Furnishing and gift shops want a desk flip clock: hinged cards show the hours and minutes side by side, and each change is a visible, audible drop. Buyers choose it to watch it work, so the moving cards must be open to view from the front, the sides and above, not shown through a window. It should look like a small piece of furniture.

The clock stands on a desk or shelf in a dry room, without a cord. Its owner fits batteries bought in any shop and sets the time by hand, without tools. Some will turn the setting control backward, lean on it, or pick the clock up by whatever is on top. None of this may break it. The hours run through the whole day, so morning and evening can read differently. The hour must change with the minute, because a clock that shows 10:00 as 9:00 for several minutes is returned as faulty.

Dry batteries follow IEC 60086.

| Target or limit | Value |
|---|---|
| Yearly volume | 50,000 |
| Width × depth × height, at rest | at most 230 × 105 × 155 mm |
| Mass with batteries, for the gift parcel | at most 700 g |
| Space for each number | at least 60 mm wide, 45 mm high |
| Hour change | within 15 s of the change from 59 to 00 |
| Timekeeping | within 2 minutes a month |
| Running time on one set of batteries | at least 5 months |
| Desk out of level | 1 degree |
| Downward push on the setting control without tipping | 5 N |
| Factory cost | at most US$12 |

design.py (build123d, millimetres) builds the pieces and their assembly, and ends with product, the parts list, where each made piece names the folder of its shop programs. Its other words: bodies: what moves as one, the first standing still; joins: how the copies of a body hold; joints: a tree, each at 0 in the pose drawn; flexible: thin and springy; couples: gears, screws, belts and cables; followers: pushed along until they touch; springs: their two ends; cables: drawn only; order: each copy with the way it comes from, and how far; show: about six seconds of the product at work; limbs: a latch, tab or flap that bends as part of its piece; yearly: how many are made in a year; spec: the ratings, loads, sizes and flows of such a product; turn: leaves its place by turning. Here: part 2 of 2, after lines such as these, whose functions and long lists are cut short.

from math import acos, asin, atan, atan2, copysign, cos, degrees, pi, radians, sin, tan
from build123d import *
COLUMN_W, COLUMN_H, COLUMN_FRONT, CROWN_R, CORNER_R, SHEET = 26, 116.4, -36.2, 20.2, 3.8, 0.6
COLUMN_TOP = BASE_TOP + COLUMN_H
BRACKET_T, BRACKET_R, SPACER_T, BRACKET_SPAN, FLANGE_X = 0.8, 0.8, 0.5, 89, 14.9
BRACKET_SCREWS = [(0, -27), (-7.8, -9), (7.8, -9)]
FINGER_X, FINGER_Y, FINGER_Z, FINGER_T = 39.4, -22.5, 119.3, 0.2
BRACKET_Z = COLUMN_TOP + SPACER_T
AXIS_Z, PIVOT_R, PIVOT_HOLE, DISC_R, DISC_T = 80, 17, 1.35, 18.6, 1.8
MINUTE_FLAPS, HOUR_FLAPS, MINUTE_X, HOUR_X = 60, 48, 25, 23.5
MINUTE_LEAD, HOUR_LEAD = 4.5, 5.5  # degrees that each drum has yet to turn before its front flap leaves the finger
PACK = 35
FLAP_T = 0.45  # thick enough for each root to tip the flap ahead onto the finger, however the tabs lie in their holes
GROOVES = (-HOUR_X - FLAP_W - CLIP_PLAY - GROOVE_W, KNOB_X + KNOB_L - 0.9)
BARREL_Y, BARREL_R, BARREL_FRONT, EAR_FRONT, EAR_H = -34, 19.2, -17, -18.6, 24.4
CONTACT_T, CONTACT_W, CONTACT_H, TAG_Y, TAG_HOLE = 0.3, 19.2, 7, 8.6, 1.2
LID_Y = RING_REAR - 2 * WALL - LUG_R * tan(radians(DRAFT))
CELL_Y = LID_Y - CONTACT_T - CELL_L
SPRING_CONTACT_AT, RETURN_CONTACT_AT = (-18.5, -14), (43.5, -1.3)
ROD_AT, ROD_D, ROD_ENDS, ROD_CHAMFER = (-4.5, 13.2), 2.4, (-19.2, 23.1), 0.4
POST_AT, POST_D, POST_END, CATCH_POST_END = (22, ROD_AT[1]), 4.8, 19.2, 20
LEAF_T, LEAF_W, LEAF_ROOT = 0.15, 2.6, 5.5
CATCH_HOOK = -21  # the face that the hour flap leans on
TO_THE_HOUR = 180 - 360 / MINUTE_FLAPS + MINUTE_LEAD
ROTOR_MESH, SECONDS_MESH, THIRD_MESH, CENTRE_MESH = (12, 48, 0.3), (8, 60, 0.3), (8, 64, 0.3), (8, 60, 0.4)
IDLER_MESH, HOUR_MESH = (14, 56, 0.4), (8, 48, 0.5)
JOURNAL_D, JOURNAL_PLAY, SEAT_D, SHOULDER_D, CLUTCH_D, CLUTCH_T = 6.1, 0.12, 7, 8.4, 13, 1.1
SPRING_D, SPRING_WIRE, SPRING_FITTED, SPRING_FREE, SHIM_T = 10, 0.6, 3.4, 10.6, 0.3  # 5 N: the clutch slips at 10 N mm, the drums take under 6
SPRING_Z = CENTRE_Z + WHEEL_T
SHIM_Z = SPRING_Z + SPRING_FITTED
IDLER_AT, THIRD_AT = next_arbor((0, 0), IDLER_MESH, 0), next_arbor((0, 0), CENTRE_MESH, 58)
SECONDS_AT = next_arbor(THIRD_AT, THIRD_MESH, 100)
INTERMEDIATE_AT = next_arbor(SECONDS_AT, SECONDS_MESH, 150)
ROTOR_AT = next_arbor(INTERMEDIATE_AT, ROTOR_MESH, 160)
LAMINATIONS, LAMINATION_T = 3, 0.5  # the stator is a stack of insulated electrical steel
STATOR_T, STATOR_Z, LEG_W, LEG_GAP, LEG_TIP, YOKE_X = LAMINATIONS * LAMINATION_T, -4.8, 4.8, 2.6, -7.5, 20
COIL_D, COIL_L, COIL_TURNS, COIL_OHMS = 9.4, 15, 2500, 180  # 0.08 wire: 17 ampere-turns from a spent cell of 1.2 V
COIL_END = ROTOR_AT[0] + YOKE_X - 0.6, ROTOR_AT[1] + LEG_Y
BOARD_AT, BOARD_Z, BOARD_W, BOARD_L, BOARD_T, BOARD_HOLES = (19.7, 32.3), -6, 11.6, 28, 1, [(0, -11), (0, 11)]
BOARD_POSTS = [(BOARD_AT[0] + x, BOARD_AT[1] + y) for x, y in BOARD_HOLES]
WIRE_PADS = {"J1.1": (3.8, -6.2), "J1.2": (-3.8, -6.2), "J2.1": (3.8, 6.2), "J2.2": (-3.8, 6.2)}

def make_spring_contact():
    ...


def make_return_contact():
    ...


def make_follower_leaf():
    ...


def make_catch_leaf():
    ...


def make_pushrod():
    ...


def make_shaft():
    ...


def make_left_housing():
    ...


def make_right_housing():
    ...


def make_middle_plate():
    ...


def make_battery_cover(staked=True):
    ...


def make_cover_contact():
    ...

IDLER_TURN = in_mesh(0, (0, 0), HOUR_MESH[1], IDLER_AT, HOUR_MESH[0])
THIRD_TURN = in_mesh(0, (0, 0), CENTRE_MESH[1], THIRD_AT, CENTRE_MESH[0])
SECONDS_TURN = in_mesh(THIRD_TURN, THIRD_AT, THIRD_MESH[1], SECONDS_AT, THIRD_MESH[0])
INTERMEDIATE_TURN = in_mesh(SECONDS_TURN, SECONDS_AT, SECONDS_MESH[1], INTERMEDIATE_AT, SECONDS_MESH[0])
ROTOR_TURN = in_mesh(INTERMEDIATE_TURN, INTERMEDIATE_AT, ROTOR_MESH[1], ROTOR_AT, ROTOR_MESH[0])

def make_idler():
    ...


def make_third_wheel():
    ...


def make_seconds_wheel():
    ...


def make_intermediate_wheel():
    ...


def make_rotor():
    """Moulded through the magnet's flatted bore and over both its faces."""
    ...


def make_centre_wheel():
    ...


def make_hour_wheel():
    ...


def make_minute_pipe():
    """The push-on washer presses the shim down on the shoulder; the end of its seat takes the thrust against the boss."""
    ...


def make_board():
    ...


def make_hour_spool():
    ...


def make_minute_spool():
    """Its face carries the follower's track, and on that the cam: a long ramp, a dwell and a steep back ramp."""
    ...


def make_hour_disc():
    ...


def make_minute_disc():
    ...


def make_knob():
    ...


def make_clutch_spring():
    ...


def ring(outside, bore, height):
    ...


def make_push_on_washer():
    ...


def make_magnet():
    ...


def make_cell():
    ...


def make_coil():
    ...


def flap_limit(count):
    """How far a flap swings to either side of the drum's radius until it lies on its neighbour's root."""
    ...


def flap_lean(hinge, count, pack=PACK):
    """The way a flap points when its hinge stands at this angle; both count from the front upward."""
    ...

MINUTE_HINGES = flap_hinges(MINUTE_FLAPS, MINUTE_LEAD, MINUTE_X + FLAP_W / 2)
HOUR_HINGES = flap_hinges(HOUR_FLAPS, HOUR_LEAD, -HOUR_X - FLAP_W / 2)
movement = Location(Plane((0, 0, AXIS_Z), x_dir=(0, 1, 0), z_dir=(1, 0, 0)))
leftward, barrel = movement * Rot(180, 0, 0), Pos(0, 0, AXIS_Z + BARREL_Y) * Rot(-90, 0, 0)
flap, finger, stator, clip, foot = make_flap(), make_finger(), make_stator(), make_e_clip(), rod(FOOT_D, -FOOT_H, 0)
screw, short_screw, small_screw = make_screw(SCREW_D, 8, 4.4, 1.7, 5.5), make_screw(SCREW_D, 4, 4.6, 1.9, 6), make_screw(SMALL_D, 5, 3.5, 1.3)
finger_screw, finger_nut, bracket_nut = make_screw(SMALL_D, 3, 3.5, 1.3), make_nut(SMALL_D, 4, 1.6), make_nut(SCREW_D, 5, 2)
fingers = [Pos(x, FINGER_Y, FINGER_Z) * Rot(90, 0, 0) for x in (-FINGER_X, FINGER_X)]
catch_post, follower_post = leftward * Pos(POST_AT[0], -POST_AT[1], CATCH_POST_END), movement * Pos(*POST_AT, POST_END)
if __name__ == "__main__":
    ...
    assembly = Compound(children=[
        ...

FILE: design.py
        *[Pos(*at, BRACKET_Z + BRACKET_T) * short_screw for at in BRACKET_SCREWS],  # Bracket screw
        *[Pos(*at, COLUMN_TOP - SHEET) * Rot(180, 0, 0) * bracket_nut for at in BRACKET_SCREWS],  # Bracket nut
        *[place * finger for place in fingers],  # Finger
        *[place * Pos(0, 0, FINGER_T) * finger_screw for place in fingers],  # Finger screw

        *[place * Pos(0, 0, -BRACKET_T) * Rot(180, 0, 0) * finger_nut for place in fingers],  # Finger nut
        movement * make_left_housing(),  # Left housing-1
        movement * make_right_housing(),  # Right housing-1
        movement * make_middle_plate(),  # Middle plate-1
        movement * Pos(*BOARD_AT, BOARD_Z) * make_board(),  # Board-1
        *[movement * Pos(*at, BOARD_Z + BOARD_T) * small_screw for at in BOARD_POSTS],  # Small screw
        *[post * Pos(0, 0, LEAF_T) * small_screw for post in (catch_post, follower_post)],  # Small screw
        *[movement * Pos(*ROTOR_AT, STATOR_Z + k * LAMINATION_T) * stator for k in range(LAMINATIONS)],  # Stator
        movement * Pos(*COIL_END, STATOR_Z + STATOR_T / 2) * Rot(0, -90, 0) * make_coil(),  # Coil-1
        movement * Pos(*ROTOR_AT) * Rot(0, 0, ROTOR_TURN) * make_rotor(),  # Rotor-1
        movement * Pos(*ROTOR_AT) * Rot(0, 0, ROTOR_TURN) * make_magnet(),  # Magnet-1
        movement * Pos(*INTERMEDIATE_AT) * Rot(0, 0, INTERMEDIATE_TURN) * make_intermediate_wheel(),  # Intermediate wheel-1
        movement * Pos(*SECONDS_AT) * Rot(0, 0, SECONDS_TURN) * make_seconds_wheel(),  # Seconds wheel-1
        movement * Pos(*THIRD_AT) * Rot(0, 0, THIRD_TURN) * make_third_wheel(),  # Third wheel-1
        movement * make_centre_wheel(),  # Centre wheel-1
        movement * Pos(0, 0, SPRING_Z) * make_clutch_spring(),  # Clutch spring-1
        movement * Pos(0, 0, SHIM_Z) * ring(13, SEAT_D + 0.2, SHIM_T),  # Shim-1
        movement * Pos(0, 0, SHIM_Z + SHIM_T) * make_push_on_washer(),  # Push-on washer-1
        movement * make_minute_pipe(),  # Minute pipe-1
        movement * Pos(*IDLER_AT) * Rot(0, 0, IDLER_TURN) * make_idler(),  # Idler-1
        leftward * make_hour_wheel(),  # Hour wheel-1
        movement * make_shaft(),  # Shaft-1
        *[movement * Pos(0, 0, z) * clip for z in GROOVES],  # E-clip
        movement * make_minute_spool(),  # Minute spool-1
        movement * make_minute_disc(),  # Minute disc-1
        movement * make_knob(),  # Knob-1
        leftward * make_hour_spool(),  # Hour spool-1
        leftward * make_hour_disc(),  # Hour disc-1
        *[Pos(at) * Rot(180 - flap_lean(a, MINUTE_FLAPS), 0, 0) * flap for a, at in MINUTE_HINGES],  # Flap
        *[Pos(at) * Rot(180 - flap_lean(a, HOUR_FLAPS), 0, 0) * flap for a, at in HOUR_HINGES],  # Flap
        movement * Pos(*ROD_AT) * make_pushrod(),  # Pushrod-1
        follower_post * Rot(0, 0, 90) * make_follower_leaf(),  # Follower leaf-1
        catch_post * Rot(0, 0, 90) * make_catch_leaf(),  # Catch leaf-1
        Pos(0, SPRING_CONTACT_AT[0], AXIS_Z + SPRING_CONTACT_AT[1]) * Rot(-90, 0, 0) * make_spring_contact(),  # Spring contact-1
        Pos(0, RETURN_CONTACT_AT[0], AXIS_Z + RETURN_CONTACT_AT[1]) * Rot(-90, 0, 0) * make_return_contact(),  # Return contact-1
        barrel * Pos(0, 0, CELL_Y) * make_cell(),  # Cell-1
        barrel * Pos(0, 0, LID_Y - CONTACT_T) * make_cover_contact(),  # Cover contact-1
        barrel * Pos(0, 0, LID_Y) * make_battery_cover(),  # Battery cover-1
    ])


def made(name, material, finish, **more):
    return {name: {"folder": name.lower().replace(" ", "_"), "material": material, "finish": finish, **more}}

def bought_screw(name, d, length, pitch):
    thread = {"male": True, "d": d, "pitch": pitch, "from": [0, 0, 0], "to": [0, 0, -length]}
    return {"bought": name, "material": "steel", "finish": "blackened steel", "threads": [thread]}


def copies(name, first, last=None):
    return [f"{name}-{k}" for k in range(first, (last or first) + 1)]


def point(x, y, z=0):
    """A point of the movement's frame in the product's."""
    return [z, x, AXIS_Z + y]


def hinge(name, at=(0, 0), on="frame", **more):
    return {"name": name, "type": "hinge", "on": on, "moves": name, "at": point(*at), "axis": [1, 0, 0], **more}


def gears(follows, drive, mesh, between):
    return {"follows": follows, "drive": drive, "ratio": -mesh[0] / mesh[1], "between": between}


def put(names, way, travel=30):
    return {"put": [names] if isinstance(names, str) else names, "from": way, "travel": travel}


def wire(colour, *points):
    return {"d": 0.8, "finish": f"{colour} plastic", "through": [["frame", point(*p), way] for p, way in points]}


def board_pad(name):
    return (BOARD_AT[0] + WIRE_PADS[name][0], BOARD_AT[1] + WIRE_PADS[name][1], BOARD_Z + BOARD_T), [-1, 0, 0]


def clock_at(minute_turn, lying_back=False):
    """Joint values when the minute drum has turned so far: the rotor's, and each flap's on its drum."""
    pose = {"rotor": minute_turn * 1800}
    for drum, hinges, turn in (("minute", MINUTE_HINGES, minute_turn), ("hour", HOUR_HINGES, minute_turn / 24)):
        pack = 0 if lying_back else max(PACK - turn, 90 - flap_limit(len(hinges)))  # further flaps topple as they pass upright
        for k, (a, _) in enumerate(hinges, 1):
            now = (a - turn) % 360
            lean = flap_lean(now, len(hinges), pack)
            if drum == "hour" and turn > a and minute_turn <= TO_THE_HOUR:  # off the finger, it waits on the catch
                rise, reach = ROD_AT[1] + LEAF_W / 2 - PIVOT_R * sin(radians(now)), -CATCH_HOOK - FLAP_T - PIVOT_R
                lean = 360 + degrees(atan2(rise, reach))
            pose[f"{drum} flap {k}"] = round(flap_lean(a, len(hinges)) - a - (lean - now), 2)
    return pose


def flap_joint(name, on, a, at):
    """A flap swings from one neighbour to the other once the drum has carried it past the finger, with those above it lying back."""
    count, past = (MINUTE_FLAPS, a + 1) if on == "minutes" else (HOUR_FLAPS, TO_THE_HOUR + 1 + 24 * (a - HOUR_LEAD))
    back = max(flap_limit(count), flap_lean(0, count))  # the finger holds it back flat against the next flap
    swing = [round(flap_lean(a, count) - a + side, 2) for side in (-back, flap_limit(count))]
    after = {joint: value for joint, value in clock_at(past, lying_back=True).items() if joint != name}
    return {"name": name, "type": "hinge", "on": on, "moves": name, "at": at, "axis": RIGHT, "slack": True, "range": swing, "after": after}


LEFT, RIGHT, FRONT, REAR, ABOVE, BELOW = [-1, 0, 0], [1, 0, 0], [0, -1, 0], [0, 1, 0], [0, 0, 1], [0, 0, -1]
MINUTE_PACK, HOUR_PACK = copies("Flap", 1, MINUTE_FLAPS), copies("Flap", MINUTE_FLAPS + 1, MINUTE_FLAPS + HOUR_FLAPS)
FLAPS = [(f"{drum} flap {k}", on, copy, a, at)
         for drum, on, pack, hinges in (("minute", "minutes", MINUTE_PACK, MINUTE_HINGES), ("hour", "hours", HOUR_PACK, HOUR_HINGES))
         for k, (copy, (a, at)) in enumerate(zip(pack, hinges), 1)]
STACK = copies("Stator", 1, LAMINATIONS)
SPRING_STEEL, ACETAL = "stainless spring steel 301", "acetal (POM)"

product = {
    "name": "Desk flip clock",
    "yearly": 50000,
    "pieces": {
        **made("Base", "walnut", "walnut"),
        **{k: v for n in ("Bottom cap", "Top cap", "Column cover", "Bracket") for k, v in made(n, "steel DC01", "black paint").items()},
        **{k: v for n in ("Left housing", "Right housing", "Middle plate", "Minute spool", "Minute disc", "Hour spool", "Hour disc", "Knob")
           for k, v in made(n, "ABS", "black plastic").items()},
        **{k: v for n in ("Rotor", "Intermediate wheel", "Seconds wheel", "Third wheel", "Centre wheel", "Minute pipe", "Idler", "Hour wheel")
           for k, v in made(n, ACETAL, "white plastic").items()},
        **made("Battery cover", "ABS", "black plastic", set=True),
        **made("Flap", "PVC", "black plastic"),
        **made("Finger", SPRING_STEEL, "blackened steel", flexible=True),
        **made("Follower leaf", SPRING_STEEL, "stainless steel", flexible=True),
        **made("Catch leaf", SPRING_STEEL, "stainless steel", flexible=True),
        **made("Spring contact", SPRING_STEEL, "nickel", flexible=True),
        **made("Return contact", SPRING_STEEL, "nickel", flexible=True),
        **made("Cover contact", "brass C260", "nickel"),
        **made("Shaft", "stainless steel 303", "stainless steel"),
        **made("Pushrod", "stainless steel 304", "stainless steel"),
        **made("Clutch spring", "stainless steel 304", "stainless steel"),
        **made("Stator", "electrical steel M400-50A", "steel"),
        **made("Board", "FR4", "green plastic"),
        "Coil": {"bought": f"quartz clock coil on bobbin, 1.5 V, {COIL_TURNS} turns, {COIL_OHMS} ohm", "material": "copper", "finish": "copper", "grams": 4},
        "Magnet": {"bought": "ferrite rotor magnet 6 x 4 with a flatted bore, 0.22 T, magnetised across", "material": "ferrite", "finish": "dark grey paint", "grams": 0.5},
        "Cell": {"bought": "D cell R20, zinc-carbon, 1.5 V, 6 Ah", "material": "steel", "finish": "steel", "grams": 100},
        "Push-on washer": {"bought": "push-on retaining washer 7 mm", "material": "spring steel", "finish": "blackened steel", "flexible": True},
        "Shim": {"bought": "shim washer 7.2 x 13 x 0.3", "material": "steel", "finish": "steel"},
        "Screw": bought_screw("washer-head tapping screw 2.6 x 8, cross recess", 2.6, 8, -0.9),
        "Bracket screw": bought_screw("washer-head screw M2.6 x 4, cross recess", 2.6, 4, 0.45),
        "Bracket nut": {"bought": "hexagon nut M2.6, JIS B 1181", "material": "steel", "finish": "blackened steel",
                        "threads": [{"male": False, "d": 2.6, "pitch": 0.45, "from": [0, 0, 0], "to": [0, 0, 2]}]},
        "Small screw": bought_screw("pan-head tapping screw 2 x 5, cross recess", 2, 5, -0.6),
        "Finger screw": bought_screw("pan-head screw M2 x 3, JIS B 1111", 2, 3, 0.4),
        "Finger nut": {"bought": "ISO4032 M2", "finish": "blackened steel"},
        "Spacer": {"bought": "ISO7089 M3", "finish": "blackened steel"},
        "Base screw": {"bought": "ISO7380 M4x16"},
        "Base washer": {"bought": "ISO7089 M4"},
        "Base nut": {"bought": "ISO10511 M4"},
        "E-clip": {"bought": "DIN6799 2.3"},
        "Foot": {"bought": "FOOT 10x2"},
    },
    "bodies": {
        "frame": ["Base-1"],
        "rotor": ["Rotor-1", "Magnet-1"],
        "intermediate": ["Intermediate wheel-1"],
        "seconds": ["Seconds wheel-1"],
        "third": ["Third wheel-1"],
        "centre": ["Centre wheel-1"],
        # the shaft and its clips are free to turn in both drums; they are counted with the minute drum
        "minutes": ["Minute pipe-1", "Clutch spring-1", "Shim-1", "Push-on washer-1", "Minute spool-1", "Minute disc-1", "Knob-1", "Shaft-1", "E-clip-1", "E-clip-2"],
        "idler": ["Idler-1"],
        "hours": ["Hour wheel-1", "Hour spool-1", "Hour disc-1"],
        "rod": ["Pushrod-1"],
        "cover": ["Battery cover-1", "Cover contact-1"],
        **{name: [copy] for name, _, copy, _, _ in FLAPS},
    },
    "joins": [
        *[[foot, "Base-1", "glue"] for foot in copies("Foot", 1, 4)],
        ["Rotor-1", "Magnet-1", "overmould"], ["Battery cover-1", "Cover contact-1", "stake"], *[["Coil-1", c, "glue"] for c in STACK],
        ["Minute disc-1", "Minute spool-1", "glue"], ["Hour disc-1", "Hour spool-1", "glue"],  # solvent cement
        ["Minute pipe-1", "Minute spool-1", "press"], ["Hour wheel-1", "Hour spool-1", "press"], ["Knob-1", "Minute disc-1", "press"],
        ["Middle plate-1", "Left housing-1", "press"],
        ["Push-on washer-1", "Minute pipe-1", "press"],  # its sprung teeth bite into the pipe
    ],
    "joints": [
        hinge("rotor", ROTOR_AT), hinge("intermediate", INTERMEDIATE_AT), hinge("seconds", SECONDS_AT), hinge("third", THIRD_AT), hinge("centre"),
        hinge("minutes", holds_by=["Clutch spring-1", "Centre wheel-1"]), hinge("idler", IDLER_AT), hinge("hours"),
        {"name": "rod", "type": "slide", "on": "frame", "moves": "rod", "at": point(*ROD_AT), "axis": LEFT, "range": [0, 1.5]},
        # a bayonet: at 90 its lugs stand in the gaps and it comes off to the rear
        {"name": "cover", "type": "hinge", "on": "frame", "moves": "cover", "at": point(LID_Y, BARREL_Y), "axis": REAR, "range": [0, 90]},
        *[flap_joint(name, on, a, at) for name, on, _, a, at in FLAPS],
    ],
    "couples": [
        gears("intermediate", "rotor", ROTOR_MESH, ["Intermediate wheel-1", "Rotor-1"]),
        gears("seconds", "intermediate", SECONDS_MESH, ["Seconds wheel-1", "Intermediate wheel-1"]),
        gears("third", "seconds", THIRD_MESH, ["Third wheel-1", "Seconds wheel-1"]),
        gears("centre", "third", CENTRE_MESH, ["Centre wheel-1", "Third wheel-1"]),
        # the setting clutch: two faces on one axis that slip when the knob is turned, not rolling wheels
        {"follows": "minutes", "drive": "centre", "ratio": 1, "friction": True, "between": ["Minute pipe-1", "Centre wheel-1"]},
        gears("idler", "minutes", IDLER_MESH, ["Idler-1", "Minute pipe-1"]),
        gears("hours", "idler", HOUR_MESH, ["Hour wheel-1", "Idler-1"]),
    ],
    "limbs": [
        {"name": name, "of": copy, "box": [[-5, LEAF_ROOT, -5], [5, 50, 10]], "at": point(POST_AT[0] - LEAF_ROOT, POST_AT[1], x), "axis": BELOW, "range": [0, swing]}
        for name, copy, x, swing in (("follower", "Follower leaf-1", POST_END + LEAF_T / 2, 5.1), ("catch", "Catch leaf-1", -CATCH_POST_END - LEAF_T / 2, 4))
    ],
    "followers": [
        {"joint": "follower", "between": ["follower", "Minute spool-1"], "toward": -1},
        {"joint": "rod", "between": ["Pushrod-1", "follower"], "toward": -1},
        {"joint": "catch", "between": ["catch", "Pushrod-1"], "toward": -1},
    ],
    "springs": [
        {"copy": "Clutch spring-1", "from": ["centre", point(0, 0, SPRING_Z)], "to": ["minutes", point(0, 0, SHIM_Z)]},
        {"copy": "Catch leaf-1", "from": ["frame", point(*POST_AT, -CATCH_POST_END)], "to": ["rod", point(*ROD_AT, ROD_ENDS[0])]},
    ],
    "cables": [
        wire("black", ((SPRING_CONTACT_AT[0] + CONTACT_T, SPRING_CONTACT_AT[1] + TAG_Y, 0), REAR),
             ((-14.5, 4, -1), ABOVE), ((-8, 19, -1), REAR), ((12, 20, -1), REAR), board_pad("J1.2")),
        wire("red", ((RETURN_CONTACT_AT[0], RETURN_CONTACT_AT[1] + TAG_Y, 0), FRONT),
             ((30, 7, -2), FRONT), ((24.5, 12, -2), ABOVE), ((24.5, 20, -2), ABOVE), board_pad("J1.1")),
        wire("orange", ((COIL_END[0], COIL_END[1] + 1, -1), REAR), ((19, 36, -1), REAR), board_pad("J2.1")),
        wire("orange", ((COIL_END[0], COIL_END[1] + 2.5, -2), REAR), ((13.5, 37.3, -2), REAR), board_pad("J2.2")),
    ],
    "order": [
        {"group": "clutch", "steps": [{"put": ["Minute pipe-1"]}, *[put(c, RIGHT, 40) for c in ("Centre wheel-1", "Clutch spring-1", "Shim-1", "Push-on washer-1")]]},
        {"group": "rotor", "steps": [{"put": ["Magnet-1"]}, put("Rotor-1", RIGHT)]},  # in the mould
        {"group": "stator", "steps": [{"put": ["Coil-1"]}, *[put(c, REAR) for c in STACK]]},
        # the jig's pins hold hour wheel and idler by their timing holes, and the minute pipe goes in with its flat toward the idler:
        # the hour flap then leaves its finger at 52 past, in the middle of the cam's dwell
        {"group": "movement", "steps": [
            {"put": ["Left housing-1"]}, put("Hour wheel-1", RIGHT, 40), put("Idler-1", RIGHT), put("@clutch", RIGHT), put("@stator", RIGHT), put("@rotor", RIGHT),
            put("Board-1", RIGHT), put(copies("Small screw", 1, 2), RIGHT), put(["Spring contact-1", "Return contact-1"], RIGHT),
            put("Middle plate-1", RIGHT), put("Third wheel-1", RIGHT), put("Seconds wheel-1", RIGHT), put("Intermediate wheel-1", RIGHT),
            put("Right housing-1", RIGHT, 40), put(copies("Screw", 11, 13), RIGHT), put("Pushrod-1", RIGHT, 45),
            put("Catch leaf-1", LEFT), put("Small screw-3", LEFT), put("Follower leaf-1", RIGHT), put("Small screw-4", RIGHT),
            put("Column cover-1", FRONT), put("Screw-9", LEFT), put("Screw-10", RIGHT)]},
        {"group": "minute drum", "steps": [{"put": ["Minute spool-1"]}, *[put(c, RIGHT, 80) for c in MINUTE_PACK], put("Minute disc-1", RIGHT), put("Knob-1", RIGHT)]},
        {"group": "hour drum", "steps": [{"put": ["Hour spool-1"]}, *[put(c, LEFT, 80) for c in HOUR_PACK], put("Hour disc-1", LEFT)]},
        {"group": "bracket", "steps": [
            {"put": ["Bracket-1"]}, put(copies("Finger", 1, 2), FRONT), put(copies("Finger screw", 1, 2), FRONT), put(copies("Finger nut", 1, 2), REAR),
            put(copies("Bracket screw", 1, 3), ABOVE), put(copies("Spacer", 1, 3), BELOW), put("Top cap-1", BELOW), put(copies("Bracket nut", 1, 3), BELOW)]},
        {"group": "shaft", "steps": [{"put": ["Shaft-1"]}, put("E-clip-2", FRONT, 6)]},
        {"group": "cover", "steps": [{"put": ["Cover contact-1"]}, put("Battery cover-1", REAR)]},
        {"put": ["Base-1"]}, put("Bottom cap-1", ABOVE), put(copies("Base screw", 1, 2), ABOVE), put(copies("Base washer", 1, 2), BELOW),
        put(copies("Base nut", 1, 2), BELOW), put(copies("Foot", 1, 4), BELOW),
        put("@movement", ABOVE), put(["Screw-1", "Screw-3"], LEFT), put(["Screw-5", "Screw-7"], RIGHT),
        # each drum is pressed home against an anvil on the far end, so the housing takes none of the force
        put("@minute drum", RIGHT), put("@hour drum", LEFT), put("@shaft", RIGHT, 210), put("E-clip-1", FRONT, 6),
        put("@bracket", ABOVE), put(["Screw-2", "Screw-4"], LEFT), put(["Screw-6", "Screw-8"], RIGHT),
        put("Cell-1", REAR, 70), {**put("@cover", REAR), "turn": {"at": point(LID_Y, BARREL_Y), "axis": REAR, "angle": 90}},
    ],
    "show": [{"move": clock_at(MINUTE_LEAD + 6 * n), "seconds": 0.5 if n in (1, 2, 3, 30) else 0.15, "steady": True} for n in range(31)],
    "spec": {"size": [205, None, 140], "grams": 600, "volts": 1.5, "run_hours": 3650},
}
